**Robot-shaped tilt-and-shake kit toy**

**Who needs it**
- A seller of electronics kits for children, singly and in bundles.
- The child builds a small robot figure that lights up and shakes when tilted or knocked, and so learns how motion is sensed.

**What it must do**
- Respond to a tilt and to a knock separately, so that the child can tell them apart.
- Light and shake for 1 to 3 seconds each time. Its own shaking must not restart it.
- Shake at 12,000 cycles a minute, strongly enough to feel.
- Run at 3 V and about 0.55 W with everything on, for 5 hours per set of shop-bought batteries.
- Leave its working parts in view.

**Limits**
- Storage tray: 85 mm wide, 42 mm deep, 105 mm high.
- Mass: 100 g at most, with batteries.
- Stand unaided on a 10° slope.
- Survive a 100 N thumb push on the chest and a 70 N pinch on a hand, without the covering touching the electronics.
- Dry, indoor use.

**Fit with the range**
- Power arrives through a 2-pin PH connector, 2 mm pitch. Each of the two outputs is also offered on one.
- The child builds it with one cross-head screwdriver, without soldering or glue.

**Safety**
- EN 71-1 and EN 62115.
- Batteries reachable only with a tool. Opening them must free no small fasteners.

**Business**
- 5,000 a year.
- Parts and factory work: €9 per kit at most, including tooling recovered in the first year.

# The design

**What the brief comes down to**

The hard cases are a 70 N pinch on a hand, which sticks out beyond any support, and a shake that must be felt but must not trigger the sensors again. Mass and first-year tooling decide most of the rest.

**A figure that shows its circuit**

1. **The circuit board is the robot, between two clear plates.** A moulded clear shell would also protect it. But if a mould costs €8,000, it adds €1.60 to each of 5,000 kits. Flat plates need no mould. A bare board, 1.6 mm thick, could not stand up.

2. **Both plates are the same piece.** The outline is symmetric, so it serves front and rear. The plates are 75.8 mm wide and 89 mm high. They overhang the board by 2 mm at the sides of the head and 3 mm at the hands. Their level soles carry the robot, and the board's lowest edge stays about 2.75 mm off the table.

3. **Three posts join the stack, at the forehead and feet.** Each front standoff is 8 mm long. Its stud passes through the board and grips 4.4 mm of an 18 mm rear standoff. The fasteners are nylon, which is light and cannot short the board. Its friction locks the threads, whereas thread lock cracks acrylic.

**Plates that bend without touching**

4. **The plates are 3 mm cast acrylic.**
   - Thumb on the chest: as a strip from forehead to feet, the moment is 100 × 31.2 × 23.1 / 54.3 = 1,330 N mm. Over a 54 mm waist that gives 1,330 / (54 × 3² / 6) = 16 MPa. With a modulus of 3,200 MPa, the strip bends about 100 × 54.3³ / (48 × 3,200 × 54 × 3³ / 12) = 0.9 mm.
   - Pinch on a hand: I estimate 32 MPa, and 1.5 mm of bending over the nearest capacitor. The capacitor is 5.4 mm high in an 8 mm gap, so it has 2.6 mm of room. The vibration switch, 4.5 mm thick, has 3.5 mm for an estimated 2.4 mm.
   - A 2 mm plate would bend (3/2)³ = 3.4 times as far, about 5 mm, and hit it.

5. **The screws carry the prying.** The hand lies 14.8 mm outside the line from the forehead post to the near foot post. The far foot post lies 48.2 mm inside it. That screw is pulled with 70 × 14.8 / 48.2 = 21 N, and breaks at about 350 N.

**Power behind the chest**

6. **Two AAA cells supply 3 V.** A coin cell cannot feed two motors. Two AA cells would add about 23 g and bring the robot to about 114 g, over the limit.

7. **The stock holder stands upright.** It is 52 × 24.5 × 12 mm. Lying across, its 52 mm would show beyond the waist, which is about 50 mm wide. Upright, the board hides it.

8. **A 4 mm carrier joins holder and board.** The holder's own holes do not line up with the board's shoulder screws. The carrier takes both sets of screws and lifts the holder over the chip and solder joints. It is ABS, which bears threads and countersinks. Its open forks keep the rear standoffs from turning.

9. **The rear plate is the battery lid.** It clears the holder by 2.5 mm, so the cells cannot leave until its screws are undone. A soft foam pad, 2 mm thick, sits inside it, 0.7 mm from the cells: across the bare gap of 2.7 mm a knock could lift them off their seats. Push-on washers keep those screws in the lid. On both plates a ring of 3 mm acrylic, 12 mm across, surrounds each 2.4 mm screw head. Without the rings, fingers could turn the finger-tight heads, and with the front plate off, the standoffs that hold the lid unscrew by hand. Both plates reach 6.9 mm past the foot posts to carry the rings: 3.9 mm would leave only 1.1 mm beside a head.

**A shake that does not trigger itself**

10. **One coin motor sits behind each leg.** They are 26 mm apart, low and symmetric. With one shared motor, only the lights would show which sensor had acted. An unbalance of 0.7 g mm at 12,000 rpm (1,257 rad/s) gives 0.7 × 10⁻⁶ × 1,257² = 1.1 N, without gearing.
    - Running friction, with an assumed coefficient of 0.08 on the 0.3 mm shaft radius: 1.1 × 0.08 × 0.3 = 0.026 mN m, against 0.03 rated.
    - Lifting the weight at the start takes 0.007 mN m, against 0.12 at stall.

11. **The motors are shut in.** Each sits on an adhesive pad in a 10.6 mm pocket of the carrier. The holder's floor covers the inner 4 mm of the motor, with 0.5 mm of clearance.

12. **There are two sensors and two like stages.** A two-ball switch on the chest senses tilt. A spring switch at the temple senses knocks. Each starts a one-shot of about 0.7 × 22 kΩ × 100 µF = 1.5 s, which runs one motor and two LEDs. The stage then stays deaf until half a second after the end, while the motor runs down. Even in step, the two motors move the robot by only 2 × 0.7 g mm / 91 g = 0.015 mm, against the spring's 0.45 mm contact gap.

**Leads a child can plug in**

13. **The battery leads loop over the head into a PH socket.** Soldering them behind would hide them, but would leave the child nothing to plug in. A cable tie binds both to the forehead's rear standoff, so a pull stops there. The factory ties it, since its tail has to be cut. Two foot sockets offer the outputs. They face outwards: a lead that left downwards would drag on the table.

14. **One slide switch cuts motors, lights, timer and sensors.** Its lever stands about 1 mm past the board's edge but inside the plates' outline, where a fingernail reaches it. With both motors stalled the robot draws 0.27 A. The switch is rated 0.3 A, and the resettable fuse in the red lead 0.4 A. That spares 0.03 A for loads on the foot sockets, and the fuse does not guard the switch: the switch needs a rating above the current that trips the fuse.

**Making**
- Board: two-layer FR4, black mask, etched, drilled, routed and reflowed. The tilt and vibration switches are soldered by hand.
- Plates and rings: laser-cut acrylic, ordered at 2.7 to 3.3 mm thick, with the film left on except under the rings and the foam pad.
- Carrier: laser-cut ABS. Its four screw holes are drilled in a jig, and two are tapped M2.5.
- Bought: fasteners, holder with leads, fuse, tie, foam pads, motors, switches, connectors and cells.

**Assembly**
1. The factory populates the board, sticks on the motors, solders their tails and tests it. It bonds the rings to the plates, sticks the foam pad into the rear one, ties the battery leads to one rear standoff and trims the tie's tail.
2. Fix the carrier with two M3 countersunk screws, nuts on the front.
3. Set each rear standoff in its fork, the tied one at the forehead, and screw a front standoff into it through the board.
4. Screw the holder to the carrier.
5. Push in the plug.
6. Screw on the front plate.
7. Put in the cells.
8. Fit the rear plate with its captive screws, driven in turn, finger-tight.

A cell change undoes only step 8. Replacing the holder also means cutting the tie.

**Check against the brief**
- Separate response to tilt and knock: missed. Each sensor has its own stage, but a knock may also roll the loose balls to their contact. The tilt switch closes towards one side only, and its balls must roll back before it can act again. Standing, the switch lies level and nothing holds its balls back: it must slope, contact end up, and its stage ignore brief closures, at an angle and delay found by trial. The model has neither yet, and release waits for both.
- Burst of 1 to 3 s: met by calculation, 1.5 to 2 s, or 1.2 to 2.4 s with a capacitor 20% off.
- No self-triggering: to be tested, above all whether the knock side's motor rolls the tilt switch's balls.
- 12,000 cycles a minute: to be tested. The motor is rated for it at 3 V, but the friction sum leaves little margin, and it slows as the cells run down: it needs a regulated supply, or the buyer's word on how far it may slow. Strong enough to feel: met at that speed. The robot moves 0.7 g mm / 91 g = 0.008 mm, and fingertips feel under 0.001 mm. The 1.1 N exceeds the robot's weight of about 0.9 N, so it creeps on a hard table. Soft feet or a smaller unbalance must be tried.
- 3 V, about 0.55 W: met, 3 × 0.185 = 0.56 W.
- 5 hours: to be tested. 1.1 Ah / 0.185 A gives 5.9 h before losses, but cells yield less at this draw. If they give under 0.93 Ah, the motors must draw less.
- Parts in view: partly met. Sensors, lights and switch show in front. Behind, the holder covers the timer chip and part of each motor. Will the buyer accept a full view of them only during building?
- Size: met, 75.8 mm wide, 40.1 mm deep over the rings and about 95 mm high over the lead loop. Cast sheet can run thick, and plates and rings stack four layers of it: ordered at 3.3 mm at most, they keep the depth to 40.1 + 4 × 0.3 = 41.3 mm.
- Mass: to be confirmed by weighing. A tally of the pieces comes to about 91 g, and 3.3 mm sheet adds about 4 g.
- 10° slope: to be tested. I estimate tipping at about 20°.
- 100 N and 70 N: to be tested. The estimates leave room in front, even for 2.7 mm sheet, which bends 1.4 times as far. Behind, the 18 mm standoffs give the plate 2.5 mm of clearance to the battery holder, against the 2.4 mm estimated farther out, or 3.3 mm with 2.7 mm sheet, which the test must include. With 16 mm ones it would have 0.5 mm, and a pinch could press it on the holder. The lid's foam pad does meet the cells after 0.7 mm. Even at 2.4 mm it would be squeezed by 1.7 of its 2 mm, and the test must show that it passes on little of the pinch.
- Indoor use: met. The open sides let in dust and small objects.
- PH connectors: met, for power and both outputs. A lead plugged into a foot socket leaves sideways, 9.2 mm above the table, so the robot can stand.
- One screwdriver, no soldering or glue: met. All screws have the same cross recess, and the cable tie, whose tail needs scissors, comes tied and trimmed.
- Battery access: missed; captive screws: to be tested. Through the open sides a finger can touch the cells, though not take them out. Unless the buyer allows that, the holder needs closed sides. The rings keep fingers off the screw heads. The washers' grip needs a test, and so does whether fingers can turn the front standoffs at the feet through the open sides.
- EN 71-1 and EN 62115: to be tested.
- €9: not costed. Parts, factory work and tooling must be summed before release. Mould-free plates, one plate for both sides and stock parts serve it.

design.py (build123d, millimetres) builds the pieces and their assembly, and ends with product, the parts list, where each made piece names the folder of its shop programs. Its other words: bodies: what moves as one, the first standing still; joins: how the copies of a body hold; joints: a tree, each at 0 in the pose drawn; holds_by: the pair that keeps a setting, or hand, or load; stops: copies that meet at the end of a range; cables: drawn only; order: each copy with the way it comes from, and how far; show: about six seconds of the product at work; flexes: a piece that bends as the hinge; in_place: wound, tied or threaded where it sits; yearly: how many are made in a year; spec: the ratings, loads, sizes and flows of such a product; drives: what moves each axis. Part 1 of 2:

FILE: design.py
"""Robby, a kit robot: a shaped circuit board between two clear plates, which lights up and shakes when it is tilted or knocked."""
import math

from build123d import *


# Board and plates: a round head, then the corners of the right half from the temple down, as (x, height, radius)
BOARD_T = 1.6
BOARD_HEAD_R, BOARD_HEAD_Z = 26.6, 59.1
BOARD_CORNERS = [
    (BOARD_HEAD_R, 56.4, 1), (30.8, 52.2, 5), (33.5, 50.8, 4), (34.8, 49, 1), (34.8, 43.8, 1), (31.1, 38.5, 9),  # arm and hand
    (25.1, 38.7, 0.6), (25.1, 28.9, 35), (26.2, 23.4, 6),  # flank
    (31.3, 16.1, 9), (31.7, 10.8, 3), (33.1, 6.7, 3), (28.5, 3, 5), (24.8, 4.1, 3), (17, 2.5, 30), (3.6, 3.6, 7),  # foot
    (1.8, 12.5, 0.6),  # notch between the legs
]
PLATE_T = 3  # 32 MPa when a hand is pinched with 70 N
PLATE_HEAD_R, PLATE_HEAD_Z = 28.6, 60.4
PLATE_CORNERS = [
    (PLATE_HEAD_R, 57.3, 1.5), (33.5, 52.7, 4.5), (37.9, 50.5, 5.5), (37.9, 43.4, 6.5), (32.1, 38.8, 9),  # arm and hand
    (27.2, 38.2, 2), (26.9, 27, 8), (33.9, 20, 6),  # flank, and room for the guard ring at the foot post
    (34.2, 7.9, 5), (35.6, 3.9, 3), (31.4, 0, 4), (3.1, 0, 8.5),  # foot, with a level sole to stand on
    (1.7, 13, 1),  # notch between the legs
]
SIDES = (-1, 1)  # left and right, seen from the front

# The stack is screwed together at the forehead and the feet; the battery holder's carrier hangs on the shoulders
BROW_Z, FOOT_X, FOOT_Z = 71.5, 26.9, 17.2
SHOULDER_X, SHOULDER_Z = 14.3, 40.3
POSTS = [(0, BROW_Z)] + [(side * FOOT_X, FOOT_Z) for side in SIDES]
SHOULDERS = [(side * SHOULDER_X, SHOULDER_Z) for side in SIDES]
BOARD_HOLE, PLATE_HOLE = 3.2, 3.4  # ISO 273 fine and medium, for M3
FRONT_GAP = 8  # a pinch of 70 N on a hand bends the plate 1.5 toward the capacitor, which has 2.6 of room

# Nylon fasteners: pan heads to the sizes of ISO 7045, countersunk heads to those of DIN 965, nuts to those of ISO 4032
M3, M3_PITCH, M3_FLATS = 3, 0.5, 5.5
M2_5, M2_5_PITCH = 2.5, 0.45
THREAD_LEAD = 0.3  # chamfer at each thread's end
# Each front standoff's stud passes the board and grips 1.5 d of its rear standoff; the plates' screws grip 1.5 d or more.
# A screw breaks at 350 N, before its thread strips; nylon's own friction locks it, since thread lock cracks acrylic
SCREW_L, STUD_L, STANDOFF_DEPTH, REAR_STANDOFF_L = 8, 6, 6, 18
HEAD_D, HEAD_H, HEAD_RIM, HEAD_TOP = 5.6, 2.4, 1, 3.2
CROSS_L, CROSS_W, CROSS_DEPTH = 3, 0.7, 1.7
NUT_H = 2.4
SHOULDER_SCREW_L, SHOULDER_HEAD_D, SHOULDER_HEAD_H = 8, 5.6, 1.65  # it ends flush with its nut
HOLDER_SCREW_L, HOLDER_HEAD_D, HOLDER_HEAD_H = 5, 4.7, 1.5  # its head lies below the holder's floor
RETAINER_D, RETAINER_T, RETAINER_GRIP = 6, 0.5, 0.05  # push-on washers keep the screws in the rear plate, which is the battery lid
REAR_GAP = REAR_STANDOFF_L + RETAINER_T  # 2.5 more than carrier and holder, since a pinched plate may bend by 2.4
GUARD_D, GUARD_BORE = 12, 6.4  # a ring as thick as the plate surrounds each pan head, so that fingers cannot turn it
LID_PAD_W, LID_PAD_L, LID_PAD_T = 16, 10, 2  # soft foam inside the rear plate keeps the cells in their seats

# Parts that the machine places on the board's front: (x, height) on the right half
HEAD_LED, HAND_LED = (9.6, 76.7), (29, 46.3)
CAPACITOR, TRANSISTOR = (19.8, 35.2), (17.7, 18.2)
LED_RESISTOR, TIMING_RESISTOR, RESISTOR_TURN = (7.1, 31.6), (3.8, 29.7), 30
FIDUCIALS = [(-15.2, 77.3), (16, 8.6)]  # on the left of the head and on the right foot

# JST PH side-entry socket S2B-PH-SM4-TB and plug PHR-2; y runs toward the mouth, z up from the board
HEAD_SOCKET_Z = 79.8
FOOT_SOCKET, FOOT_SOCKET_TURN = (26.5, 9.2), 90  # each side's output is brought out here, facing outwards, and left empty
PH_PITCH, PH_PIN, PH_PIN_Z = 2, 0.5, 2.8  # square pins
PH_PIN_TIP, PH_TAIL = 3, -4.2  # y of a pin's two ends
SOCKET_W, SOCKET_MOUTH_W, SOCKET_H = 7.9, 6.2, 5.5
SOCKET_BACK, SOCKET_CHEEK, SOCKET_MOUTH = -1.6, 3.7, 4.4  # y of the back wall, the cheeks' ends and the mouth
SOCKET_LEG_W, SOCKET_LEG_END, SOCKET_LEG_H = 0.8, -3.2, 3.5
SOCKET_SLIT_X, SOCKET_SLIT_Y, SOCKET_SLIT_W, SOCKET_SLIT_L = 2.1, 0.7, 0.5, 3.6
PIN_MARK_AT, PIN_MARK_R, PIN_MARK_DEPTH = (1.6, 3.7), 0.5, 0.2  # a sunk triangle marks pin 1
TAB_W, TAB_L, TAB_H, TAB_Y = 0.6, 2.2, 0.3, 2.6  # solder tabs
PLUG_W, PLUG_H, PLUG_NOSE, PLUG_END = 4.8, 3.6, -0.5, 6.4
PLUG_GRIP_W, PLUG_GRIP_L = 5.8, 1.9
KEY_W, KEY_H, PLUG_PLAY, PLUG_LEAD = 1, 0.4, 0.1, 0.3  # the plug goes in one way only
CRIMP_W, CRIMP_END, CRIMP_GRIP = 1.4, 6, 0.03  # its contacts are that much tight on the pins

# Slide switch of the PCM12 pattern on the left temple; x runs along its travel, y toward the lever
SWITCH_AT, SWITCH_LEAN = (-22.4, 67.5), 23
SWITCH_L, SWITCH_W, SWITCH_H, SWITCH_SHEET = 6.7, 2.6, 1.4, 0.15
SWITCH_PINS, SWITCH_PIN_W, SWITCH_PIN_L = (2.25, -0.75, -2.25), 0.4, 1  # off, common, on
SWITCH_TAB_L, SWITCH_TAB_W = 0.6, 0.5
LEVER_W, LEVER_OUT, SWITCH_TRAVEL = 1.2, 2.4, 1.5
SLIDER_L, SLIDER_W, SLIDER_PLAY, SWITCH_FLOOR = 3.6, 1.6, 0.05, 0.3
SWITCH_PEG_X, SWITCH_PEG_D, SWITCH_PEG_L, SWITCH_PEG_HOLE = 1.5, 0.75, 0.5, 0.9

# Two-ball tilt switch of the SW-200D type on the chest; its axis is x
TILT_Z, TILT_D, TILT_L, TILT_LEAD_X = 33.9, 3.6, 7.4, 6.2
TILT_CAN_D, TILT_BORE, TILT_STUD_D = 3.2, 2.1, 1.2
BALL_D, BALL_TRAVEL = 2, 1.5
BALL_PITCH = BALL_D + 0.02
TILT_ROOM = BALL_PITCH + BALL_D + BALL_TRAVEL
LEAD_D, LEAD_HOLE, LEAD_BEND = 0.5, 0.8, 0.7
LEAD_CLIP = 0.5  # leads are clipped this far behind the board
SLEEVE_EDGE = 0.4

# Spring vibration switch SW-18020P on the right temple; its axis is y, from the end that the leads leave
SHAKE_AT, SHAKE_D, SHAKE_L = (20.8, 54.8), 4.5, 10.8
SHAKE_LEAD_Y, SHAKE_PITCH = -2.1, 2.5
HAIR_D, HAIR_HOLE = 0.2, 0.5  # the spring's own wire is the second lead
SHAKE_BORE, SHAKE_PLUG, SHAKE_CAP = 3.6, 2, 0.5
COIL_D, COIL_BORE, COIL_L = 1.8, 1.4, 7.5
COIL_SWING = round(math.degrees(math.atan((COIL_BORE - LEAD_D) / 2 / COIL_L)), 1)  # until its tip meets the pin

# Coin vibration motor 1030 on a foam pad behind each leg; its flex tail points inward and is soldered to the board
MOTOR_AT, MOTOR_RPM = (13, 21), 12000
PAD_D, PAD_T = 9.5, 0.5
MOTOR_D, MOTOR_H, MOTOR_SHEET = 10, 3, 0.2
MOTOR_TAB_W, MOTOR_TAB_END, MOTOR_TAB_SLOT = 3.4, 7.2, 0.5
POLE_X, TAIL_Y, TAIL_W, TAIL_L = 0.8, 9, 0.8, 1.4  # the tail's two lands
BRUSH_Y, BRUSH_W, BRUSH_T = 1.4, 0.3, 0.1
SHAFT_D, COLLAR_D = 0.6, 1.4
MAGNET_D, MAGNET_BORE, MAGNET_H = 9, 4.4, 0.8
ROTOR_Z, ROTOR_D, ROTOR_T = 1.3, 9.2, 0.2
HUB_D, HUB_H, ROTOR_PLAY = 1.8, 1.45, 0.04
WINDING_D, WINDING_BORE, WINDING_R, WINDING_SPREAD = 3.2, 1.2, 2.8, 60
WEIGHT_R0, WEIGHT_R1, WEIGHT_H, WEIGHT_ANGLE = 2, 4.5, 1, 120  # about 0.7 g mm of unbalance, 1.1 N at speed

# Stock holder for two AAA cells (IEC LR03, 10.5 x 44.5 at most), upright on the carrier; its cells lie along x, and its leads leave at -x.
# Its contacts lie inside its walls, only insulated leads leave it, and the rear plate is its lid
CELL_D, CELL_L, CELL_PIP_D, CELL_PIP_H, CELL_PITCH = 10.3, 44.3, 3.7, 1.2, 11.5
HOLDER_L, HOLDER_W, HOLDER_H = 52, 24.5, 12
HOLDER_END, HOLDER_SIDE, HOLDER_FLOOR, RIB_W, RIB_H = 1.5, 1.1, 1.5, 1.2, 3
FINGER_L, FINGER_Z = 26, 6.2
HOLDER_HOLE, HOLDER_SINK, HOLDER_HOLE_X = 3.2, 5.6, 12
HOLDER_HOLES = [(end * HOLDER_HOLE_X, end * CELL_PITCH / 2) for end in SIDES]
OUTLET_Y, OUTLET_Z, OUTLET_D = 8.25, 2.5, 1.4  # where the leads leave
CONTACT_T, CONTACT_W, CONTACT_H, BUTTON_D, BUTTON_H = 0.4, 8.4, 7.4, 3.4, 0.7
SPRING_WIRE, SPRING_R0, SPRING_R1, SPRING_TURNS = 0.7, 3.1, 1.7, 3
SPRING_PRESS = 0.3  # the springs are squeezed by about 2, and drawn this far into their cells
CELL_Z = HOLDER_FLOOR + CELL_D / 2
CONTACT_X = HOLDER_L / 2 - HOLDER_END - CONTACT_T  # the contacts' inner faces
CELL_FOOT = CONTACT_X - BUTTON_H - CELL_L  # the minus end of a cell whose pip points to +x

# The carrier lies on the board's rear. It takes the holder's screws, lifts the holder over the board's parts and solder joints,
# rings the motors, which the holder's floor shuts in, and keeps the rear standoffs from turning
CARRIER_T, CARRIER_SINK = 4, 6.4
FORK_W, FORK_SLOT, FORK_REACH, FORK_BACK, FORK_TURN = 10.6, 5.8, 2.2, 3.4, 30  # a fork takes each standoff by two flats
FORK_TIP_R, FORK_ROOT_R = 0.5, 1.5
CARRIER_FLANK = [(FORK_W / 2, 67, 4), (2.5, 64, 4), (2.5, 56, 2), (9.5, 56, 4), (21.5, SHOULDER_Z, 8), (12.5, 30, 1.5), (20.3, 27, 6), (21.3, 20, 1)]  # (x, height, radius)
CARRIER_SOLE = [(25, 10, 3), (20, 13.2, 4)]
WINDOW_W, WINDOW_H, WINDOW_R = 18, 16, 2  # for the timer and the tilt switch's clipped leads
POCKET_D, TAIL_SLOT, POCKET_R = 10.6, 5.4, 1
CARRIER_TAPS = [(y, SHOULDER_Z - x) for x, y in HOLDER_HOLES]

# Battery leads in 26 AWG, looped over the head: (x, y, z)
BATTERY_WIRE = 1.25
BLACK_LOOP = [(1.2, -1.6, 90.5), (8.2, 1.3, 93.7), (15.6, 3.5, 93.6), (18.5, 5, 90), (15.9, 6, 85.4), (11.5, 6.5, 83.2)]
RED_LOOP = [(3.7, -2.5, 90.2), (11.1, -1.2, 93.4), (18.4, 0.6, 93.1), (23.3, 2.4, 87.8), (22.4, 3.6, 81.7), (18.3, 4, 78.6)]
# Behind the head a cable tie binds both leads to the forehead's standoff, so that a pull on the loop stops there;
# the fuse sits in the red lead where it leaves the holder, ahead of all bare metal
TIE_Y, TIE_W, TIE_T, TIE_HEAD_L, TIE_HEAD_W, TIE_HEAD_H = 11, 2.5, 1, 5, 4.7, 3.6
TIE_SEAT = (M3_FLATS + BATTERY_WIRE) / 2  # the leads lie on the two upper flats
FUSE_W, FUSE_T, FUSE_L, FUSE_LEAD = 8, 3.6, 10, 1.5
BLACK_IN, RED_IN = [(6.7, 4.6, 80.2), (3.5, 5.7, 75.4)], [(10.5, 4.2, 77.2), (0.4, 4.3, 75.6)]  # from the loop to the tie
BLACK_OUT, RED_OUT = [(5.4, 16.8, 75.1), (11.5, 13.4, 77), (12.2, 8.8, 74.6)], [(-3.5, 17, 78.6), (-7.1, 12.8, 82.8)]  # and on to the holder and the fuse

UP = (Align.CENTER, Align.CENTER, Align.MIN)
UP_AHEAD = (Align.CENTER, Align.MIN, Align.MIN)


def both_halves(corners):
    return corners + [(-x, z, r) for x, z, r in reversed(corners)]


def beside(at, turn, x, y):
    """The point (x, y) of something that sits at that place and turn."""
    c, s = math.cos(math.radians(turn)), math.sin(math.radians(turn))
    return at[0] + x * c - y * s, at[1] + x * s + y * c


def figure(head_r, head_z, corners):
    """The seated figure's outline."""
    both = both_halves(corners)
    with BuildSketch() as outline:
        with BuildLine():
            CenterArc((0, head_z), head_r, 0, 180)
            FilletPolyline((head_r, head_z), *[(x, z) for x, z, _ in both], (-head_r, head_z), radius=[r for _, _, r in both])
        make_face()
    return outline.sketch


def wire(points, d, bend):
    """A round lead, bent through the points."""
    with BuildPart() as lead:
        with BuildLine() as path:
            FilletPolyline(*points, radius=bend)
        with BuildSketch(Plane(points[0], z_dir=Vector(points[1]) - Vector(points[0]))):
            Circle(d / 2)
        sweep(path=path.wire())
    return lead.part


SWITCH_TURN = 90 - SWITCH_LEAN
SWITCH_PEGS = [beside(SWITCH_AT, SWITCH_TURN, side * SWITCH_PEG_X, 0) for side in SIDES]
TILT_LEADS = [(side * TILT_LEAD_X, TILT_Z) for side in SIDES]
SHAKE_LEADS = [(SHAKE_AT[0] + x, SHAKE_AT[1] + SHAKE_LEAD_Y) for x in (0, SHAKE_PITCH)]
SOCKETS = [(0, HEAD_SOCKET_Z, 0)] + [(side * FOOT_SOCKET[0], FOOT_SOCKET[1], 180 + side * FOOT_SOCKET_TURN) for side in SIDES]


def make_board():
    with BuildPart() as board:
        extrude(figure(BOARD_HEAD_R, BOARD_HEAD_Z, BOARD_CORNERS), amount=BOARD_T, dir=(0, 0, 1))
        for places, d in ((POSTS + SHOULDERS, BOARD_HOLE), (TILT_LEADS + SHAKE_LEADS[:1], LEAD_HOLE), (SHAKE_LEADS[1:], HAIR_HOLE), (SWITCH_PEGS, SWITCH_PEG_HOLE)):
            with Locations(*places):
                Hole(d / 2)
    return board.part


def make_case_plate():
    with BuildPart() as plate:
        extrude(figure(PLATE_HEAD_R, PLATE_HEAD_Z, PLATE_CORNERS), amount=PLATE_T, dir=(0, 0, 1))
        with Locations(*POSTS):
            Hole(PLATE_HOLE / 2)
    return plate.part


def make_guard_ring():
    with BuildPart() as ring:
        Cylinder(GUARD_D / 2, PLATE_T, align=UP)
        Hole(GUARD_BORE / 2)
    return ring.part


def make_lid_pad():
    with BuildPart() as pad:
        Box(LID_PAD_W, LID_PAD_L, LID_PAD_T, align=UP)
    return pad.part


def fork(at, turn):
    """The corners of a fork that opens that way round a standoff, clockwise."""
    prong = [(FORK_REACH, FORK_W / 2, FORK_TIP_R), (FORK_REACH, FORK_SLOT / 2, FORK_TIP_R), (-FORK_BACK, FORK_SLOT / 2, FORK_ROOT_R)]
    return [(*beside(at, turn, x, y), r) for x, y, r in prong + [(x, -y, r) for x, y, r in reversed(prong)]]


def make_carrier():
    corners = both_halves(fork((0, BROW_Z), 90)[3:] + CARRIER_FLANK + fork((FOOT_X, FOOT_Z), FORK_TURN) + CARRIER_SOLE)
    with BuildPart() as carrier:
        with BuildSketch():
            with BuildLine():
                FilletPolyline(*[(x, z) for x, z, _ in corners], radius=[r for _, _, r in corners], close=True)
            make_face()
            with Locations((0, SHOULDER_Z)):
                RectangleRounded(WINDOW_W, WINDOW_H, WINDOW_R, mode=Mode.SUBTRACT)
        extrude(amount=CARRIER_T, dir=(0, 0, 1))
        with BuildSketch() as pockets:  # one for each motor, and a slot between them for the tails
            with Locations((0, MOTOR_AT[1])):
                Rectangle(2 * MOTOR_AT[0], TAIL_SLOT)
                with GridLocations(2 * MOTOR_AT[0], 0, 2, 1):
                    Circle(POCKET_D / 2)
            fillet(pockets.vertices().filter_by(lambda v: abs(v.X) < MOTOR_AT[0]), POCKET_R)
        extrude(amount=CARRIER_T, mode=Mode.SUBTRACT)
        with Locations(*[(*shoulder, CARRIER_T) for shoulder in SHOULDERS]):
            CounterSinkHole(PLATE_HOLE / 2, CARRIER_SINK / 2, counter_sink_angle=90)
        with Locations(*CARRIER_TAPS):
            Hole(M2_5 / 2)  # tapped M2.5
    return carrier.part


def cross_recess(top):
    """Cross recess H1 in a head whose top lies at that height."""
    with BuildPart() as cross:
        for plane in (Plane.XZ, Plane.YZ):
            with BuildSketch(plane):
                Polygon((-CROSS_L / 2, top), (-CROSS_W, top - CROSS_DEPTH), (CROSS_W, top - CROSS_DEPTH), (CROSS_L / 2, top), align=None)
            extrude(amount=CROSS_W / 2, both=True)
    return cross.part


def make_screw():
    with BuildPart() as screw:
        with BuildSketch(Plane.XZ):
            with BuildLine():
                Polyline((HEAD_D / 2, HEAD_RIM), (HEAD_D / 2, 0), (M3 / 2, 0), (M3 / 2, THREAD_LEAD - SCREW_L), (M3 / 2 - THREAD_LEAD, -SCREW_L), (0, -SCREW_L), (0, HEAD_H), (HEAD_TOP / 2, HEAD_H))
                TangentArc((HEAD_D / 2, HEAD_RIM), (HEAD_TOP / 2, HEAD_H), tangent=(0, 1))
            make_face()
        revolve(axis=Axis.Z)
        add(cross_recess(HEAD_H), mode=Mode.SUBTRACT)
    return screw.part


def countersunk_screw(d, length, head_d, head_h):
    """The head's top lies on z = 0."""
    rim = head_h - (head_d - d) / 2
    with BuildPart() as screw:
        with BuildSketch(Plane.XZ):
            Polygon((0, 0), (0, -length), (d / 2 - THREAD_LEAD, -length), (d / 2, THREAD_LEAD - length), (d / 2, -head_h), (head_d / 2, -rim), (head_d / 2, 0), align=None)
        revolve(axis=Axis.Z)
        add(cross_recess(0), mode=Mode.SUBTRACT)
    return screw.part


def make_shoulder_screw():
    return countersunk_screw(M3, SHOULDER_SCREW_L, SHOULDER_HEAD_D, SHOULDER_HEAD_H)


def make_holder_screw():
    return countersunk_screw(M2_5, HOLDER_SCREW_L, HOLDER_HEAD_D, HOLDER_HEAD_H)


def make_retaining_washer():
    with BuildPart() as washer:  # its teeth, which catch in the thread, are drawn as a tight bore
        Cylinder(RETAINER_D / 2, RETAINER_T, align=UP)
        Hole((M3 - RETAINER_GRIP) / 2)
    return washer.part


def hexagon(length):
    """An M3 hexagon with its corners broken at both ends."""
    with BuildPart() as body:
        Cylinder(0.59 * M3_FLATS, length, align=UP)
        chamfer(body.edges().filter_by(GeomType.CIRCLE), 0.08 * M3_FLATS)
        with BuildSketch():
            RegularPolygon(M3_FLATS / 2, 6, major_radius=False)
        extrude(amount=length, mode=Mode.INTERSECT)
    return body.part


def make_nut():
    with BuildPart() as nut:
        add(hexagon(NUT_H))
        with Locations((0, 0, NUT_H), Location((0, 0, 0), (180, 0, 0))):
            CounterSinkHole(M3 / 2, M3 / 2 + THREAD_LEAD, counter_sink_angle=90)
    return nut.part


def make_front_standoff():
    with BuildPart() as standoff:
        add(hexagon(FRONT_GAP))
        with Locations((0, 0, -STUD_L)):
            Cylinder(M3 / 2, STUD_L, align=UP)
        chamfer(standoff.edges().group_by(Axis.Z)[0], THREAD_LEAD)
        with Locations((0, 0, FRONT_GAP)):
            CounterSinkHole(M3 / 2, M3 / 2 + THREAD_LEAD, STANDOFF_DEPTH, counter_sink_angle=90)
    return standoff.part


def make_rear_standoff():
    with BuildPart() as standoff:
        add(hexagon(REAR_STANDOFF_L))
        with Locations((0, 0, REAR_STANDOFF_L), Location((0, 0, 0), (180, 0, 0))):
            CounterSinkHole(M3 / 2, M3 / 2 + THREAD_LEAD, counter_sink_angle=90)
    return standoff.part


def plug_section(play=0):
    """The plug's keyed section, on a plane across the socket."""
    with BuildSketch() as section:
        with Locations((0, PH_PIN_Z)):
            Rectangle(PLUG_W + play, PLUG_H + play)
        with Locations((0, PH_PIN_Z + (PLUG_H + KEY_H) / 2)):
            Rectangle(KEY_W + play, KEY_H + play)
    return section.sketch


def make_socket_contacts():
    knee = SOCKET_BACK - PH_PIN
    with BuildPart() as contacts:
        for side in SIDES:
            with BuildSketch(Plane.YZ.offset(side * PH_PITCH / 2)):
                with BuildLine():
                    Polyline((PH_PIN_TIP, PH_PIN_Z), (knee, PH_PIN_Z), (knee, PH_PIN / 2), (PH_TAIL, PH_PIN / 2))
                    offset(amount=PH_PIN / 2, kind=Kind.INTERSECTION)
                make_face()
            extrude(amount=PH_PIN / 2, both=True)
        with Locations(*[(side * (SOCKET_W - TAB_W) / 2, TAB_Y) for side in SIDES]):  # solder tabs
            Box(TAB_W, TAB_L, TAB_H, align=UP)
    return contacts.part


def make_socket_housing():
    with BuildPart() as housing:
        with Locations((0, SOCKET_BACK)):
            Box(SOCKET_W, SOCKET_CHEEK - SOCKET_BACK, SOCKET_H, align=UP_AHEAD)
            Box(SOCKET_MOUTH_W, SOCKET_MOUTH - SOCKET_BACK, SOCKET_H, align=UP_AHEAD)
        for side in SIDES:  # legs that guard the pins
            with BuildSketch(Plane.YZ.offset(side * (SOCKET_W - SOCKET_LEG_W) / 2)):
                Polygon((SOCKET_LEG_END, 0), (SOCKET_BACK, 0), (SOCKET_BACK, SOCKET_H), (SOCKET_LEG_END, SOCKET_LEG_H), align=None)
            extrude(amount=SOCKET_LEG_W / 2, both=True)
        extrude(Plane.XZ.offset(-SOCKET_MOUTH) * plug_section(PLUG_PLAY), amount=SOCKET_MOUTH - PLUG_NOSE, mode=Mode.SUBTRACT)
        with Locations(*[(side * SOCKET_SLIT_X, SOCKET_SLIT_Y, PH_PIN_Z) for side in SIDES]):
            Box(SOCKET_SLIT_W, SOCKET_SLIT_L, SOCKET_H, align=UP, mode=Mode.SUBTRACT)
        with BuildSketch(Plane.XY.offset(SOCKET_H)):
            with Locations(PIN_MARK_AT):
                RegularPolygon(PIN_MARK_R, 3, rotation=90)
        extrude(amount=-PIN_MARK_DEPTH, mode=Mode.SUBTRACT)
        add(make_socket_contacts(), mode=Mode.SUBTRACT)
    return housing.part


def make_plug_contacts():
    with BuildPart() as contacts:
        with BuildSketch(Plane.XZ.offset(-CRIMP_END)):
            with Locations(*[(side * PH_PITCH / 2, PH_PIN_Z) for side in SIDES]):
                Rectangle(CRIMP_W, CRIMP_W)
        extrude(amount=CRIMP_END - PLUG_NOSE)
        with BuildSketch(Plane.XZ.offset(-PH_PIN_TIP - PH_PIN)):
            with Locations(*[(side * PH_PITCH / 2, PH_PIN_Z) for side in SIDES]):
                Rectangle(PH_PIN - CRIMP_GRIP, PH_PIN - CRIMP_GRIP)
        extrude(amount=CRIMP_END - PLUG_NOSE, mode=Mode.SUBTRACT)
    return contacts.part


def make_plug_housing():
    with BuildPart() as housing:
        extrude(Plane.XZ.offset(-PLUG_END) * plug_section(), amount=PLUG_END - PLUG_NOSE)
        chamfer(housing.edges().group_by(Axis.Y)[0].filter_by(Axis.Z).filter_by(lambda e: e.length > KEY_H + 0.1), PLUG_LEAD)
        with Locations((0, PLUG_END - PLUG_GRIP_L / 2, PH_PIN_Z)):
            Box(PLUG_GRIP_W, PLUG_GRIP_L, PLUG_H)  # the key runs on over the grip as a rib
        with BuildSketch(Plane.XZ.offset(-PLUG_END)):
            with Locations(*[(side * PH_PITCH / 2, PH_PIN_Z) for side in SIDES]):
                Rectangle(CRIMP_W, CRIMP_W)
        extrude(amount=PLUG_END - PLUG_NOSE, mode=Mode.SUBTRACT)
    return housing.part


def make_switch_frame():
    with BuildPart() as frame:
        Box(SWITCH_L, SWITCH_W, SWITCH_H, align=UP)
        Box(SWITCH_L - 2 * SWITCH_SHEET, SWITCH_W, SWITCH_H - SWITCH_SHEET, align=UP, mode=Mode.SUBTRACT)
        with GridLocations(SWITCH_L + SWITCH_TAB_L, SWITCH_W - SWITCH_TAB_W, 2, 2):
            Box(SWITCH_TAB_L, SWITCH_TAB_W, SWITCH_SHEET, align=UP)
    return frame.part


def make_switch_terminals():
    with BuildPart() as terminals:
        with Locations(*[(x, -(SWITCH_W + SWITCH_PIN_L) / 2) for x in SWITCH_PINS]):
            Box(SWITCH_PIN_W, SWITCH_PIN_L, SWITCH_SHEET, align=UP)
    return terminals.part


def make_switch_base():
    with BuildPart() as base:
        Box(SWITCH_L - 2 * SWITCH_SHEET, SWITCH_W, SWITCH_H - SWITCH_SHEET, align=UP)
        with BuildSketch(Plane.XY.offset(SWITCH_FLOOR)):  # the slider's track, and the lever's slot
            Rectangle(SLIDER_L + SWITCH_TRAVEL, SLIDER_W + 2 * SLIDER_PLAY)
            Rectangle(LEVER_W + SWITCH_TRAVEL + 4 * SLIDER_PLAY, SWITCH_W, align=(Align.CENTER, Align.MIN))
        extrude(amount=SWITCH_H, mode=Mode.SUBTRACT)
        with Locations(*[(side * SWITCH_PEG_X, 0, -SWITCH_PEG_L) for side in SIDES]):
            Cylinder(SWITCH_PEG_D / 2, SWITCH_PEG_L, align=UP)
    return base.part


def make_switch_slider():
    with BuildPart() as slider:
        with BuildSketch(Plane.XY.offset(SWITCH_FLOOR)):
            Rectangle(SLIDER_L, SLIDER_W)
            Rectangle(LEVER_W, SWITCH_W / 2 + LEVER_OUT, align=(Align.CENTER, Align.MIN))
        extrude(amount=SWITCH_H - SWITCH_SHEET - SWITCH_FLOOR - SLIDER_PLAY)
        chamfer(slider.edges().filter_by(Axis.Z).group_by(Axis.Y)[-1], 0.15)
    return slider.part


TILT_AXIS = Plane((0, 0, TILT_D / 2), x_dir=(0, 1, 0), z_dir=(1, 0, 0))
LEAD_END = -BOARD_T - LEAD_CLIP


def tilt_lead(side):
    return wire([(side * TILT_ROOM / 2, 0, TILT_D / 2), (side * TILT_LEAD_X, 0, TILT_D / 2), (side * TILT_LEAD_X, 0, LEAD_END)], LEAD_D, LEAD_BEND)


def make_tilt_can():
    with BuildPart() as can:
        with Locations(TILT_AXIS):
            Cylinder(TILT_CAN_D / 2, TILT_L - (TILT_D - TILT_CAN_D))
        with Locations(TILT_AXIS.offset(-TILT_ROOM / 2)):
            Cylinder(TILT_BORE / 2, TILT_L, align=UP, mode=Mode.SUBTRACT)
        add(tilt_lead(-1))
    return can.part


def make_tilt_pin():
    with BuildPart() as pin:
        with Locations(TILT_AXIS.offset(TILT_ROOM / 2)):
            Cylinder(TILT_STUD_D / 2, LEAD_D, align=UP)
        add(tilt_lead(1))
    return pin.part


def make_tilt_sleeve():
    with BuildPart() as sleeve:
        with Locations(TILT_AXIS):
            Cylinder(TILT_D / 2, TILT_L)
        fillet(sleeve.edges().filter_by(GeomType.CIRCLE), SLEEVE_EDGE)
        with Locations(TILT_AXIS):
            Cylinder(TILT_BORE / 2, TILT_ROOM, mode=Mode.SUBTRACT)
        add([make_tilt_can(), make_tilt_pin()], mode=Mode.SUBTRACT)
    return sleeve.part


def make_tilt_balls():
    with BuildPart() as balls:  # the second ball presses the first against the pin
        with GridLocations(BALL_PITCH, 0, 2, 1):
            Sphere(BALL_D / 2)
    return balls.part


SHAKE_AXIS = Plane((0, 0, SHAKE_D / 2), x_dir=(1, 0, 0), z_dir=(0, 1, 0))


def make_vibration_pin():
    with BuildPart() as pin:
        add(wire([(0, SHAKE_PLUG + COIL_L, SHAKE_D / 2), (0, SHAKE_LEAD_Y, SHAKE_D / 2), (0, SHAKE_LEAD_Y, LEAD_END)], LEAD_D, LEAD_BEND))
    return pin.part


def make_vibration_wire():
    root = (COIL_D + COIL_BORE) / 4
    with BuildPart() as hair:
        add(wire([(root, SHAKE_PLUG, SHAKE_D / 2), (root, -0.4, SHAKE_D / 2), (SHAKE_PITCH, SHAKE_LEAD_Y, SHAKE_D / 2), (SHAKE_PITCH, SHAKE_LEAD_Y, LEAD_END)], HAIR_D, LEAD_BEND))
    return hair.part


def make_vibration_case():
    with BuildPart() as case:
        with Locations(SHAKE_AXIS):
            Cylinder(SHAKE_D / 2, SHAKE_L, align=UP)
        fillet(case.edges().filter_by(GeomType.CIRCLE), SLEEVE_EDGE)
        with Locations(SHAKE_AXIS.offset(SHAKE_PLUG)):
            Cylinder(SHAKE_BORE / 2, SHAKE_L - SHAKE_PLUG - SHAKE_CAP, align=UP, mode=Mode.SUBTRACT)
        add([make_vibration_pin(), make_vibration_wire()], mode=Mode.SUBTRACT)
    return case.part


def make_vibration_spring():
    with BuildPart() as coil:  # close-wound hair wire, drawn as a tube
        with BuildSketch(SHAKE_AXIS.offset(SHAKE_PLUG)):
            Circle(COIL_D / 2)
            Circle(COIL_BORE / 2, mode=Mode.SUBTRACT)
        extrude(amount=COIL_L)
    return coil.part


def make_motor_pad():
    with BuildPart() as pad:
        Cylinder(PAD_D / 2, PAD_T, align=UP)
    return pad.part


def make_motor_base():
    with BuildPart() as base:
        with BuildSketch():
            Circle(MOTOR_D / 2 - MOTOR_SHEET)
            Rectangle(MOTOR_TAB_W, MOTOR_TAB_END, align=(Align.CENTER, Align.MIN))
        extrude(amount=MOTOR_SHEET)
        Cylinder(COLLAR_D / 2, ROTOR_Z, align=UP)  # the rotor's thrust collar
        Cylinder(SHAFT_D / 2, MOTOR_H - MOTOR_SHEET, align=UP)
    return base.part


def make_motor_brushes():
    knee = MOTOR_TAB_END + BRUSH_T
    with BuildPart() as brushes:  # two strips run from the commutator out under the magnet, over the tab and down to the board
        for side in SIDES:
            with BuildSketch(Plane.YZ.offset(side * POLE_X)):
                with BuildLine():
                    Polyline((BRUSH_Y, ROTOR_Z), (BRUSH_Y, MOTOR_SHEET + BRUSH_T / 2), (knee, MOTOR_SHEET + BRUSH_T / 2), (knee + PAD_T, BRUSH_T / 2 - PAD_T), (TAIL_Y, BRUSH_T / 2 - PAD_T))
                    offset(amount=BRUSH_T / 2, kind=Kind.INTERSECTION)
                make_face()
            extrude(amount=BRUSH_W / 2, both=True)
            with Locations((side * POLE_X, TAIL_Y, -PAD_T)):
                Box(TAIL_W, TAIL_L, BRUSH_T, align=UP)
        split(bisect_by=Plane.XY.offset(ROTOR_Z), keep=Keep.BOTTOM)
    return brushes.part


def make_motor_magnet():
    with BuildPart() as magnet:
        with BuildSketch(Plane.XY.offset(MOTOR_SHEET)):
            Circle(MAGNET_D / 2)
            Circle(MAGNET_BORE / 2, mode=Mode.SUBTRACT)
        extrude(amount=MAGNET_H)
        add(make_motor_brushes(), mode=Mode.SUBTRACT)
    return magnet.part


def make_motor_cup():
    with BuildPart() as cup:
        Cylinder(MOTOR_D / 2, MOTOR_H, align=UP)
        fillet(cup.edges().group_by(Axis.Z)[-1], 0.3)
        Cylinder(MOTOR_D / 2 - MOTOR_SHEET, MOTOR_H - MOTOR_SHEET, align=UP, mode=Mode.SUBTRACT)
        Box(MOTOR_TAB_W, MOTOR_TAB_END, MOTOR_TAB_SLOT, align=UP_AHEAD, mode=Mode.SUBTRACT)
    return cup.part


def make_motor_rotor():
    with BuildPart() as rotor:
        with Locations((0, 0, ROTOR_Z)):
            Cylinder(ROTOR_D / 2, ROTOR_T, align=UP)  # commutator disc
            Cylinder(HUB_D / 2, HUB_H, align=UP)  # sintered bush
        with BuildSketch(Plane.XY.offset(ROTOR_Z + ROTOR_T)):
            with PolarLocations(WINDING_R, 2, 90 - WINDING_SPREAD, 2 * WINDING_SPREAD, endpoint=True):
                Circle(WINDING_D / 2)
                Circle(WINDING_BORE / 2, mode=Mode.SUBTRACT)
        extrude(amount=WEIGHT_H)
        Hole((SHAFT_D + ROTOR_PLAY) / 2)
    return rotor.part


def make_motor_weight():
    with BuildPart() as weight:
        with BuildSketch(Plane.XZ.rotated((0, 0, -90 - WEIGHT_ANGLE / 2))):
            with Locations((WEIGHT_R0, ROTOR_Z + ROTOR_T)):
                Rectangle(WEIGHT_R1 - WEIGHT_R0, WEIGHT_H, align=Align.MIN)
        revolve(axis=Axis.Z, revolution_arc=WEIGHT_ANGLE)
    return weight.part


def make_holder_tray():
    inner = HOLDER_L - 2 * HOLDER_END
    with BuildPart() as tray:
        with BuildSketch():
            RectangleRounded(HOLDER_L, HOLDER_W, 1)
        extrude(amount=HOLDER_H)
        with Locations((0, 0, HOLDER_FLOOR)):
            Box(inner, HOLDER_W - 2 * HOLDER_SIDE, HOLDER_H, align=UP, mode=Mode.SUBTRACT)
            Box(inner, RIB_W, RIB_H, align=UP)  # a low rib parts the cells
        with Locations((0, 0, FINGER_Z)):
            Box(FINGER_L, HOLDER_W, HOLDER_H, align=UP, mode=Mode.SUBTRACT)  # room for fingers
        with Locations(*[(*hole, HOLDER_FLOOR) for hole in HOLDER_HOLES]):
            CounterSinkHole(HOLDER_HOLE / 2, HOLDER_SINK / 2, counter_sink_angle=90)
        with BuildSketch(Plane.YZ.offset(-HOLDER_L / 2)):
            with Locations(*[(side * OUTLET_Y, OUTLET_Z) for side in SIDES]):
                Circle(OUTLET_D / 2)
        extrude(amount=HOLDER_END, mode=Mode.SUBTRACT)
    return tray.part


def make_holder_contacts():
    length = CONTACT_X + CELL_FOOT + SPRING_PRESS - SPRING_WIRE / 2
    coil = Helix(length / SPRING_TURNS, length, SPRING_R0, cone_angle=-math.degrees(math.atan((SPRING_R0 - SPRING_R1) / length)))
    with BuildPart() as spring:
        with BuildSketch(Plane(coil @ 0, z_dir=coil % 0)):
            Circle(SPRING_WIRE / 2)
        sweep(path=coil, is_frenet=True)
    with BuildPart() as contacts:
        for side in SIDES:
            for end in SIDES:
                face = Plane((end * CONTACT_X, side * CELL_PITCH / 2, CELL_Z), x_dir=(0, 1, 0), z_dir=(-end, 0, 0))
                with Locations(face.offset(-CONTACT_T)):
                    Box(CONTACT_W, CONTACT_H, CONTACT_T, align=UP)
                with Locations(face):
                    if side == end:
                        add(spring.part)
                    else:
                        Cylinder(BUTTON_D / 2, BUTTON_H, align=UP)
            with Locations((-CONTACT_X - CONTACT_T / 2, side * OUTLET_Y, HOLDER_FLOOR)):
                Box(CONTACT_T, OUTLET_D, RIB_H, align=UP)  # the lead's solder tag
        with Locations((CONTACT_X + CONTACT_T / 2, 0, CELL_Z)):
            Box(CONTACT_T, CELL_PITCH, BUTTON_D)  # the link that puts the cells in series
    return contacts.part


def make_fuse():
    with BuildPart() as fuse:  # a disc and its two splices in heat-shrink sleeve
        with BuildSketch():
            SlotOverall(FUSE_W, FUSE_T)
        extrude(amount=FUSE_L)
        chamfer(fuse.edges().filter_by(Plane.XY), FUSE_T / 4)
    return fuse.part


TIE_SEATS = [beside((0, 0), 90 - side * 30, TIE_SEAT, 0) for side in SIDES]


def make_cable_tie():
    corner = M3_FLATS / math.sqrt(3)
    half = [beside((0, 0), turn, corner, 0) for turn in (-30, 30)] + [beside(TIE_SEATS[1], turn, BATTERY_WIRE / 2 / math.cos(math.radians(15)), 0) for turn in (45, 75)]
    loop = [(0, -corner), *half, *[(-x, y) for x, y in reversed(half)]]  # taut round the standoff and both leads
    with BuildPart() as tie:
        with BuildSketch():
            bundle = Polygon(*loop, align=None)
            offset(amount=TIE_T)
            add(bundle, mode=Mode.SUBTRACT)
        extrude(amount=TIE_W / 2, both=True)
        with BuildSketch(Plane.XZ.offset(-half[-1][1])):
            RectangleRounded(TIE_HEAD_L, TIE_HEAD_W, TIE_T)
        extrude(amount=-TIE_HEAD_H)
    return tie.part


def make_cell():
    with BuildPart() as cell:
        Cylinder(CELL_D / 2, CELL_L - CELL_PIP_H, align=UP)
        fillet(cell.edges().filter_by(GeomType.CIRCLE), 0.5)
        Cylinder(CELL_PIP_D / 2, CELL_L, align=UP)
    return cell.part


def front(x, z, turn=0, lift=0):
    """A place on the board's front face, which lies at y = 0."""
    return Location((x, -lift, z), (90, 0, 0)) * Rot(0, 0, turn)


def rear(x, z, turn=0, lift=0):
    """A place on the board's rear face."""
    return Location((x, BOARD_T + lift, z), (-90, 0, 180)) * Rot(0, 0, turn)


def point(place, x=0, y=0, z=0):
    return list((place * Pos(x, y, z)).position)


def way(place, x=0, y=0, z=0):
    return list((place * Pos(x, y, z)).position - place.position)


AT_SOCKETS = [front(*socket) for socket in SOCKETS]
AT_PLUG = AT_SOCKETS[0]
AT_SWITCH = front(*SWITCH_AT, SWITCH_TURN)
AT_TILT = front(0, TILT_Z)
AT_SHAKE = front(*SHAKE_AT)
AT_MOTORS = [rear(side * MOTOR_AT[0], MOTOR_AT[1], -side * 90, PAD_T) for side in SIDES]
AT_HOLDER = rear(0, SHOULDER_Z, -90, CARRIER_T)
AT_FUSE = Pos(point(AT_HOLDER, -HOLDER_L / 2 - FUSE_LEAD, OUTLET_Y, OUTLET_Z))
SHOULDER_SEAT = CARRIER_T - (CARRIER_SINK - M3) / 2 + SHOULDER_HEAD_H  # the tops of the countersunk heads, above the board
HOLDER_SEAT = HOLDER_FLOOR - (HOLDER_SINK - M2_5) / 2 + HOLDER_HEAD_H  # and above the carrier
UPWARD, DOWNWARD, REARWARD = (0, 0, 1), (0, 0, -1), (0, 1, 0)


def lead(finish, *stations):
    """A battery lead through points; a station is a point, or a point and the way that the lead runs there."""
    points = [Vector(s[0] if len(s) == 2 else s) for s in stations]
    ways = [s[1] if len(s) == 2 else ((points[k + 1] - points[k]).normalized() + (points[k] - points[k - 1]).normalized()).normalized() for k, s in enumerate(stations)]
    return {"d": BATTERY_WIRE, "finish": finish, "through": [["frame", list(p), list(w)] for p, w in zip(points, ways)]}


def at_plug(side):
    return point(AT_PLUG, side * PH_PITCH / 2, CRIMP_END, PH_PIN_Z), UPWARD


def in_tie(seat):
    return [((seat[0], TIE_Y + end * TIE_W / 2, BROW_Z + seat[1]), REARWARD) for end in SIDES]


def into_holder(side):
    return [(point(AT_HOLDER, depth - HOLDER_L / 2, side * OUTLET_Y, OUTLET_Z), DOWNWARD) for depth in (0, HOLDER_END)]

if __name__ == "__main__":
    plate, guard_ring, screw, nut, cell = make_case_plate(), make_guard_ring(), make_screw(), make_nut(), make_cell()
    front_standoff, rear_standoff, retainer = make_front_standoff(), make_rear_standoff(), make_retaining_washer()
    shoulder_screw, holder_screw = make_shoulder_screw(), make_holder_screw()
    socket, socket_contacts = make_socket_housing(), make_socket_contacts()
    pad, base, brushes, magnet, cup, rotor, weight = make_motor_pad(), make_motor_base(), make_motor_brushes(), make_motor_magnet(), make_motor_cup(), make_motor_rotor(), make_motor_weight()
    assembly = Compound(children=[
        front(0, 0, lift=-BOARD_T) * make_board(),  # Board-1
        front(0, 0, lift=FRONT_GAP) * plate,  # Case plate-1
        rear(0, 0, lift=REAR_GAP) * plate,  # Case plate-2
        *[front(*post, lift=FRONT_GAP + PLATE_T) * guard_ring for post in POSTS],  # Guard ring
        *[rear(*post, lift=REAR_GAP + PLATE_T) * guard_ring for post in POSTS],  # Guard ring
        rear(0, SHOULDER_Z, lift=REAR_GAP - LID_PAD_T) * make_lid_pad(),  # Lid pad-1
        rear(0, 0) * make_carrier(),  # Carrier-1
        *[front(*post) * front_standoff for post in POSTS],  # Front standoff
        *[rear(*post, FORK_TURN) * rear_standoff for post in POSTS],  # Rear standoff
        *[front(*post, lift=FRONT_GAP + PLATE_T) * screw for post in POSTS],  # Screw
        *[rear(*post, lift=REAR_GAP + PLATE_T) * screw for post in POSTS],  # Screw
        *[rear(*post, lift=REAR_STANDOFF_L) * retainer for post in POSTS],  # Retaining washer
        *[rear(*shoulder, lift=SHOULDER_SEAT) * shoulder_screw for shoulder in SHOULDERS],  # Shoulder screw
        *[front(*shoulder) * nut for shoulder in SHOULDERS],  # Nut
        *[at * socket for at in AT_SOCKETS],  # Socket housing
        *[at * socket_contacts for at in AT_SOCKETS],  # Socket contacts
        AT_PLUG * make_plug_housing(),  # Plug housing-1
        AT_PLUG * make_plug_contacts(),  # Plug contacts-1
        AT_SWITCH * make_switch_frame(),  # Slide switch frame-1
        AT_SWITCH * make_switch_base(),  # Slide switch base-1
        AT_SWITCH * make_switch_terminals(),  # Slide switch terminals-1
        AT_SWITCH * Pos(SWITCH_TRAVEL / 2, 0, 0) * make_switch_slider(),  # Slide switch slider-1
        AT_TILT * make_tilt_sleeve(),  # Tilt switch sleeve-1
        AT_TILT * make_tilt_can(),  # Tilt switch can-1
        AT_TILT * make_tilt_pin(),  # Tilt switch pin-1
        AT_TILT * Pos(-BALL_TRAVEL / 2, 0, TILT_D / 2) * make_tilt_balls(),  # Tilt switch balls-1
        AT_SHAKE * make_vibration_case(),  # Vibration switch case-1
        AT_SHAKE * make_vibration_pin(),  # Vibration switch pin-1
        AT_SHAKE * make_vibration_wire(),  # Vibration switch wire-1
        AT_SHAKE * make_vibration_spring(),  # Vibration switch spring-1
        *[at * Pos(0, 0, -PAD_T) * pad for at in AT_MOTORS],  # Motor pad
        *[at * base for at in AT_MOTORS],  # Motor base
        *[at * brushes for at in AT_MOTORS],  # Motor brushes
        *[at * magnet for at in AT_MOTORS],  # Motor magnet
        *[at * cup for at in AT_MOTORS],  # Motor cup
        *[at * Rot(0, 0, 180) * rotor for at in AT_MOTORS],  # Motor rotor
        *[at * Rot(0, 0, 180) * weight for at in AT_MOTORS],  # Motor weight
        AT_HOLDER * make_holder_tray(),  # Battery holder tray-1
        AT_HOLDER * make_holder_contacts(),  # Battery holder contacts-1
        *[AT_HOLDER * Pos(*hole, HOLDER_SEAT) * holder_screw for hole in HOLDER_HOLES],  # Holder screw
        AT_FUSE * make_fuse(),  # Fuse-1
        rear(0, BROW_Z, lift=TIE_Y - BOARD_T) * make_cable_tie(),  # Cable tie-1
        *[AT_HOLDER * Location((-side * CELL_FOOT, side * CELL_PITCH / 2, CELL_Z), (0, -side * 90, 0)) * cell for side in SIDES],  # Cell
    ])


def bought(name, material, finish, grams, **more):
    return {"bought": name, "material": material, "finish": finish, "grams": grams, **more}


def thread(male, z0, z1, d=M3, pitch=M3_PITCH):
    return {"male": male, "d": d, "pitch": pitch, "from": [0, 0, z0], "to": [0, 0, z1]}


def copies(names, *numbers):
    return [f"{name}-{n}" for n in numbers for name in names]


SOCKET = "JST PH socket S2B-PH-SM4-TB, 2 pins, 2 A"
PLUG = "JST PH plug PHR-2, 2 pins, 2 A"
SWITCH = "slide switch, PCM12 pattern, SPDT with detent, lever 2.4, 1.5 mm travel, 6 V 0.3 A"
TILT = "two-ball tilt switch, SW-200D type, 3.6 x 7.4, 20 mA"
SHAKE = "spring vibration switch SW-18020P, 20 mA"
MOTOR = f"coin vibration motor 1030 with flex tail, 3 V, 75 mA, {MOTOR_RPM} rpm"
HOLDER = "battery holder 2 x AAA, 52 x 24.5 x 12, leads, 3 V"
SWITCH_PARTS = ["Slide switch frame", "Slide switch base", "Slide switch terminals", "Slide switch slider"]
TILT_PARTS = ["Tilt switch sleeve", "Tilt switch can", "Tilt switch pin", "Tilt switch balls"]
SHAKE_PARTS = ["Vibration switch case", "Vibration switch pin", "Vibration switch wire", "Vibration switch spring"]
MOTOR_PARTS = ["Motor base", "Motor brushes", "Motor magnet", "Motor cup", "Motor rotor", "Motor weight"]
FROM_FRONT, FROM_REAR = {"from": [0, -1, 0], "travel": 20}, {"from": [0, 1, 0], "travel": 20}

product = {
    "name": "Robby, a tilt and shake kit robot toy",
    "yearly": 5000,
    "pieces": {
        "Board": {"folder": "board", "material": "FR4", "finish": "black"},
        "Case plate": {"folder": "case_plate", "material": "acrylic", "finish": "clear"},
        "Guard ring": {"folder": "guard_ring", "material": "acrylic", "finish": "clear"},
        "Lid pad": bought(f"soft foam adhesive pad {LID_PAD_W} x {LID_PAD_L} x {LID_PAD_T}", "foam", "white", 0.1),
        "Carrier": {"folder": "carrier", "material": "ABS", "finish": "black plastic", "threads": [{"male": False, "d": M2_5, "pitch": M2_5_PITCH, "from": [*tap, CARRIER_T], "to": [*tap, 0]} for tap in CARRIER_TAPS]},
        "Front standoff": bought(f"nylon hexagon standoff M3 x {FRONT_GAP} + {STUD_L}, male-female", "PA6", "black plastic", 0.23, threads=[thread(True, 0, -STUD_L), thread(False, FRONT_GAP, FRONT_GAP - STANDOFF_DEPTH)]),
        "Rear standoff": bought(f"nylon hexagon standoff M3 x {REAR_STANDOFF_L}, female-female", "PA6", "black plastic", 0.41, threads=[thread(False, 0, REAR_STANDOFF_L)]),
        "Screw": bought(f"nylon pan head screw M3 x {SCREW_L}, cross recess", "PA6", "black plastic", 0.12, threads=[thread(True, 0, -SCREW_L)]),
        "Retaining washer": bought(f"nylon push-on retaining washer M3, {RETAINER_D} x {RETAINER_T}", "PA6", "black plastic", 0.01),
        "Shoulder screw": bought(f"nylon countersunk screw M3 x {SHOULDER_SCREW_L}, cross recess", "PA6", "black plastic", 0.08, threads=[thread(True, -SHOULDER_HEAD_H, -SHOULDER_SCREW_L)]),
        "Holder screw": bought(f"nylon countersunk screw M2.5 x {HOLDER_SCREW_L}, cross recess", "PA6", "black plastic", 0.04, threads=[thread(True, -HOLDER_HEAD_H, -HOLDER_SCREW_L, M2_5, M2_5_PITCH)]),
        "Nut": bought("nylon hexagon nut M3", "PA6", "black plastic", 0.05, threads=[thread(False, 0, NUT_H)]),
        "Socket housing": bought(SOCKET, "PA6", "#d6cdb8 plastic", 0.22),
        "Socket contacts": bought(SOCKET, "brass, tinned", "tin", 0.05),
        "Plug housing": bought(PLUG, "PA6", "white plastic", 0.1),
        "Plug contacts": bought(PLUG, "phosphor bronze, tinned", "tin", 0.06),
        "Slide switch frame": bought(SWITCH, "stainless steel", "steel", 0.03),
        "Slide switch base": bought(SWITCH, "PA6", "black plastic", 0.02),
        "Slide switch terminals": bought(SWITCH, "brass, tinned", "tin", 0.002),
        "Slide switch slider": bought(SWITCH, "PA6", "black plastic", 0.01),
        "Tilt switch sleeve": bought(TILT, "PET", "#0a78d8 plastic", 0.03),
        "Tilt switch can": bought(TILT, "brass, nickel plated", "nickel", 0.29),
        "Tilt switch pin": bought(TILT, "brass, nickel plated", "nickel", 0.02),
        "Tilt switch balls": bought(TILT, "brass, gold plated", "gold", 0.07),
        "Vibration switch case": bought(SHAKE, "PET", "black plastic", 0.13),
        "Vibration switch pin": bought(SHAKE, "copper", "copper", 0.03),
        "Vibration switch wire": bought(SHAKE, "phosphor bronze, tinned", "tin", 0.003),
        "Vibration switch spring": bought(SHAKE, "phosphor bronze", "phosphor bronze", 0.04, flexible=True),
        "Motor pad": bought("double-sided foam adhesive pad 9.5 x 0.5", "foam", "white", 0.02),
        "Motor base": bought(MOTOR, "steel, nickel plated", "nickel", 0.14),
        "Motor brushes": bought(MOTOR, "phosphor bronze on polyimide film", "copper", 0.006),
        "Motor magnet": bought(MOTOR, "neodymium magnet", "dark grey", 0.28),
        "Motor cup": bought(MOTOR, "steel, nickel plated", "nickel", 0.25),
        "Motor rotor": bought(MOTOR, "copper and resin", "copper", 0.12),
        "Motor weight": bought(MOTOR, "tungsten", "steel", 0.3),
        "Battery holder tray": bought(HOLDER, "PP", "black plastic", 4.4),
        "Battery holder contacts": bought(HOLDER, "spring steel, nickel plated", "nickel", 0.7, flexible=True),
        "Fuse": bought("in-line resettable fuse (PTC) in heat-shrink sleeve, 0.4 A", "polymer PTC in polyolefin", "black plastic", 0.4),
        "Cable tie": bought("cable tie 2.5 x 100, nylon, 80 N", "PA66", "black plastic", 0.15, flexible=True),
        "Cell": bought("alkaline cell AAA (LR03), 1.5 V, 1.1 Ah", "steel can with filling", "steel", 11.5),
    },
    "bodies": {
        "frame": ["Board-1"],
        "left rotor": copies(MOTOR_PARTS[-2:], 1),
        "right rotor": copies(MOTOR_PARTS[-2:], 2),
        "balls": ["Tilt switch balls-1"],
        "spring": ["Vibration switch spring-1"],
        "slider": ["Slide switch slider-1"],
    },
    "joins": [
        *[[part, "Board-1", "solder"] for part in copies(["Socket contacts"], 1, 2, 3) + copies(["Motor brushes"], 1, 2) + copies(["Slide switch frame", "Slide switch terminals", "Tilt switch can", "Tilt switch pin", "Vibration switch pin", "Vibration switch wire"], 1)],
        ["Plug contacts-1", "Socket contacts-1", "press"],  # spring contacts, which a hand pulls off again
        *[[f"Retaining washer-{n}", f"Screw-{n + 3}", "press"] for n in (1, 2, 3)],
        ["Cable tie-1", "Rear standoff-1", "tie"],
        *[[f"Motor pad-{n}", other, "glue"] for n in (1, 2) for other in ("Board-1", f"Motor base-{n}")],  # the pad's own adhesive
        *[[f"Guard ring-{n}", f"Case plate-{1 + n // 4}", "glue"] for n in range(1, 7)],  # bonded on at the factory
        ["Lid pad-1", "Case plate-2", "glue"],  # its own adhesive
    ],
    "joints": [
        {"name": "left motor", "type": "hinge", "on": "frame", "moves": "left rotor", "at": point(AT_MOTORS[0], z=ROTOR_Z + HUB_H / 2), "axis": [0, 1, 0]},
        {"name": "right motor", "type": "hinge", "on": "frame", "moves": "right rotor", "at": point(AT_MOTORS[1], z=ROTOR_Z + HUB_H / 2), "axis": [0, 1, 0]},
        {"name": "tilt", "type": "slide", "on": "frame", "moves": "balls", "at": point(AT_TILT, z=TILT_D / 2), "axis": [1, 0, 0], "range": [0, BALL_TRAVEL], "holds_by": "load"},  # nothing holds the balls: they roll by their weight when the robot is tilted
        {"name": "knock", "type": "hinge", "on": "frame", "moves": "spring", "at": point(AT_SHAKE, y=SHAKE_PLUG, z=SHAKE_D / 2), "axis": [0, 1, 0], "range": [-COIL_SWING, COIL_SWING], "flexes": "Vibration switch spring-1"},  # it bends to any side
        {"name": "power", "type": "slide", "on": "frame", "moves": "slider", "at": point(AT_SWITCH, z=SWITCH_H / 2), "axis": way(AT_SWITCH, x=-1), "range": [0, SWITCH_TRAVEL], "holds_by": ["Slide switch slider-1", "Slide switch base-1"]},  # by the switch's own detent, which is not drawn
    ],
    "stops": [
        {"joint": "tilt", "at": 0, "between": ["Tilt switch balls-1", "Tilt switch can-1"]},
        {"joint": "tilt", "at": BALL_TRAVEL, "between": ["Tilt switch balls-1", "Tilt switch pin-1"]},
        *[{"joint": "knock", "at": side * COIL_SWING, "between": ["Vibration switch spring-1", "Vibration switch pin-1"]} for side in SIDES],
        *[{"joint": "power", "at": at, "between": ["Slide switch slider-1", "Slide switch base-1"]} for at in (0, SWITCH_TRAVEL)],
    ],
    "drives": [{"joint": f"{side} motor", "by": [f"Motor base-{n}", f"Motor rotor-{n}"], "rated": 0.00003, "peak": 0.00012, "speed": 6 * MOTOR_RPM} for n, side in ((1, "left"), (2, "right"))],
    # Supply: one rail, 3 V from two AAA cells, 0.19 A with both sides running and 0.27 A with both motors stalled. It passes the resettable
    #   fuse (0.4 A) in the red lead, comes in at the head socket J1 (2 A), and passes Q3, which blocks reversed cells.
    #   The slide switch SW1 (0.3 A) follows in the plus line and is the stop: it cuts motors, lamps, timer and sensors.
    # Left side: the tilt switch SW2, soldered in the board, passes 30 uA and starts one half of the dual one-shot U1, timed by R1 and C1;
    #   Q1 (AO3400A) then runs the left LEDs, the foot socket J2 and, by its flex tail, the left motor M1.
    # Right side: the vibration switch SW3 starts the other half, timed by R2 and C2; Q2 runs the right LEDs, J3 and the right motor M2.
    # A side starts as its contact closes, however briefly, and runs for 1.5 to 2 s: 0.7 x 22k x 100 uF, which can start afresh in the first 0.5 s only.
    #   It stays deaf until 0.5 s after the end, while its motor runs down, so neither balls that stay at the pin nor its own shaking start it again.
    # The motors draw 75 mA, 120 mA stalled, and have no brake or encoder.
    "cables": [
        lead("black plastic", at_plug(-1), *BLACK_LOOP, *BLACK_IN, *in_tie(TIE_SEATS[1]), *BLACK_OUT, *into_holder(-1)),
        lead("#c8181c plastic", at_plug(1), *RED_LOOP, *RED_IN, *in_tie(TIE_SEATS[0]), *RED_OUT, (point(AT_FUSE, z=FUSE_L), DOWNWARD)),
        lead("#c8181c plastic", (point(AT_FUSE), DOWNWARD), *into_holder(1)),
    ],
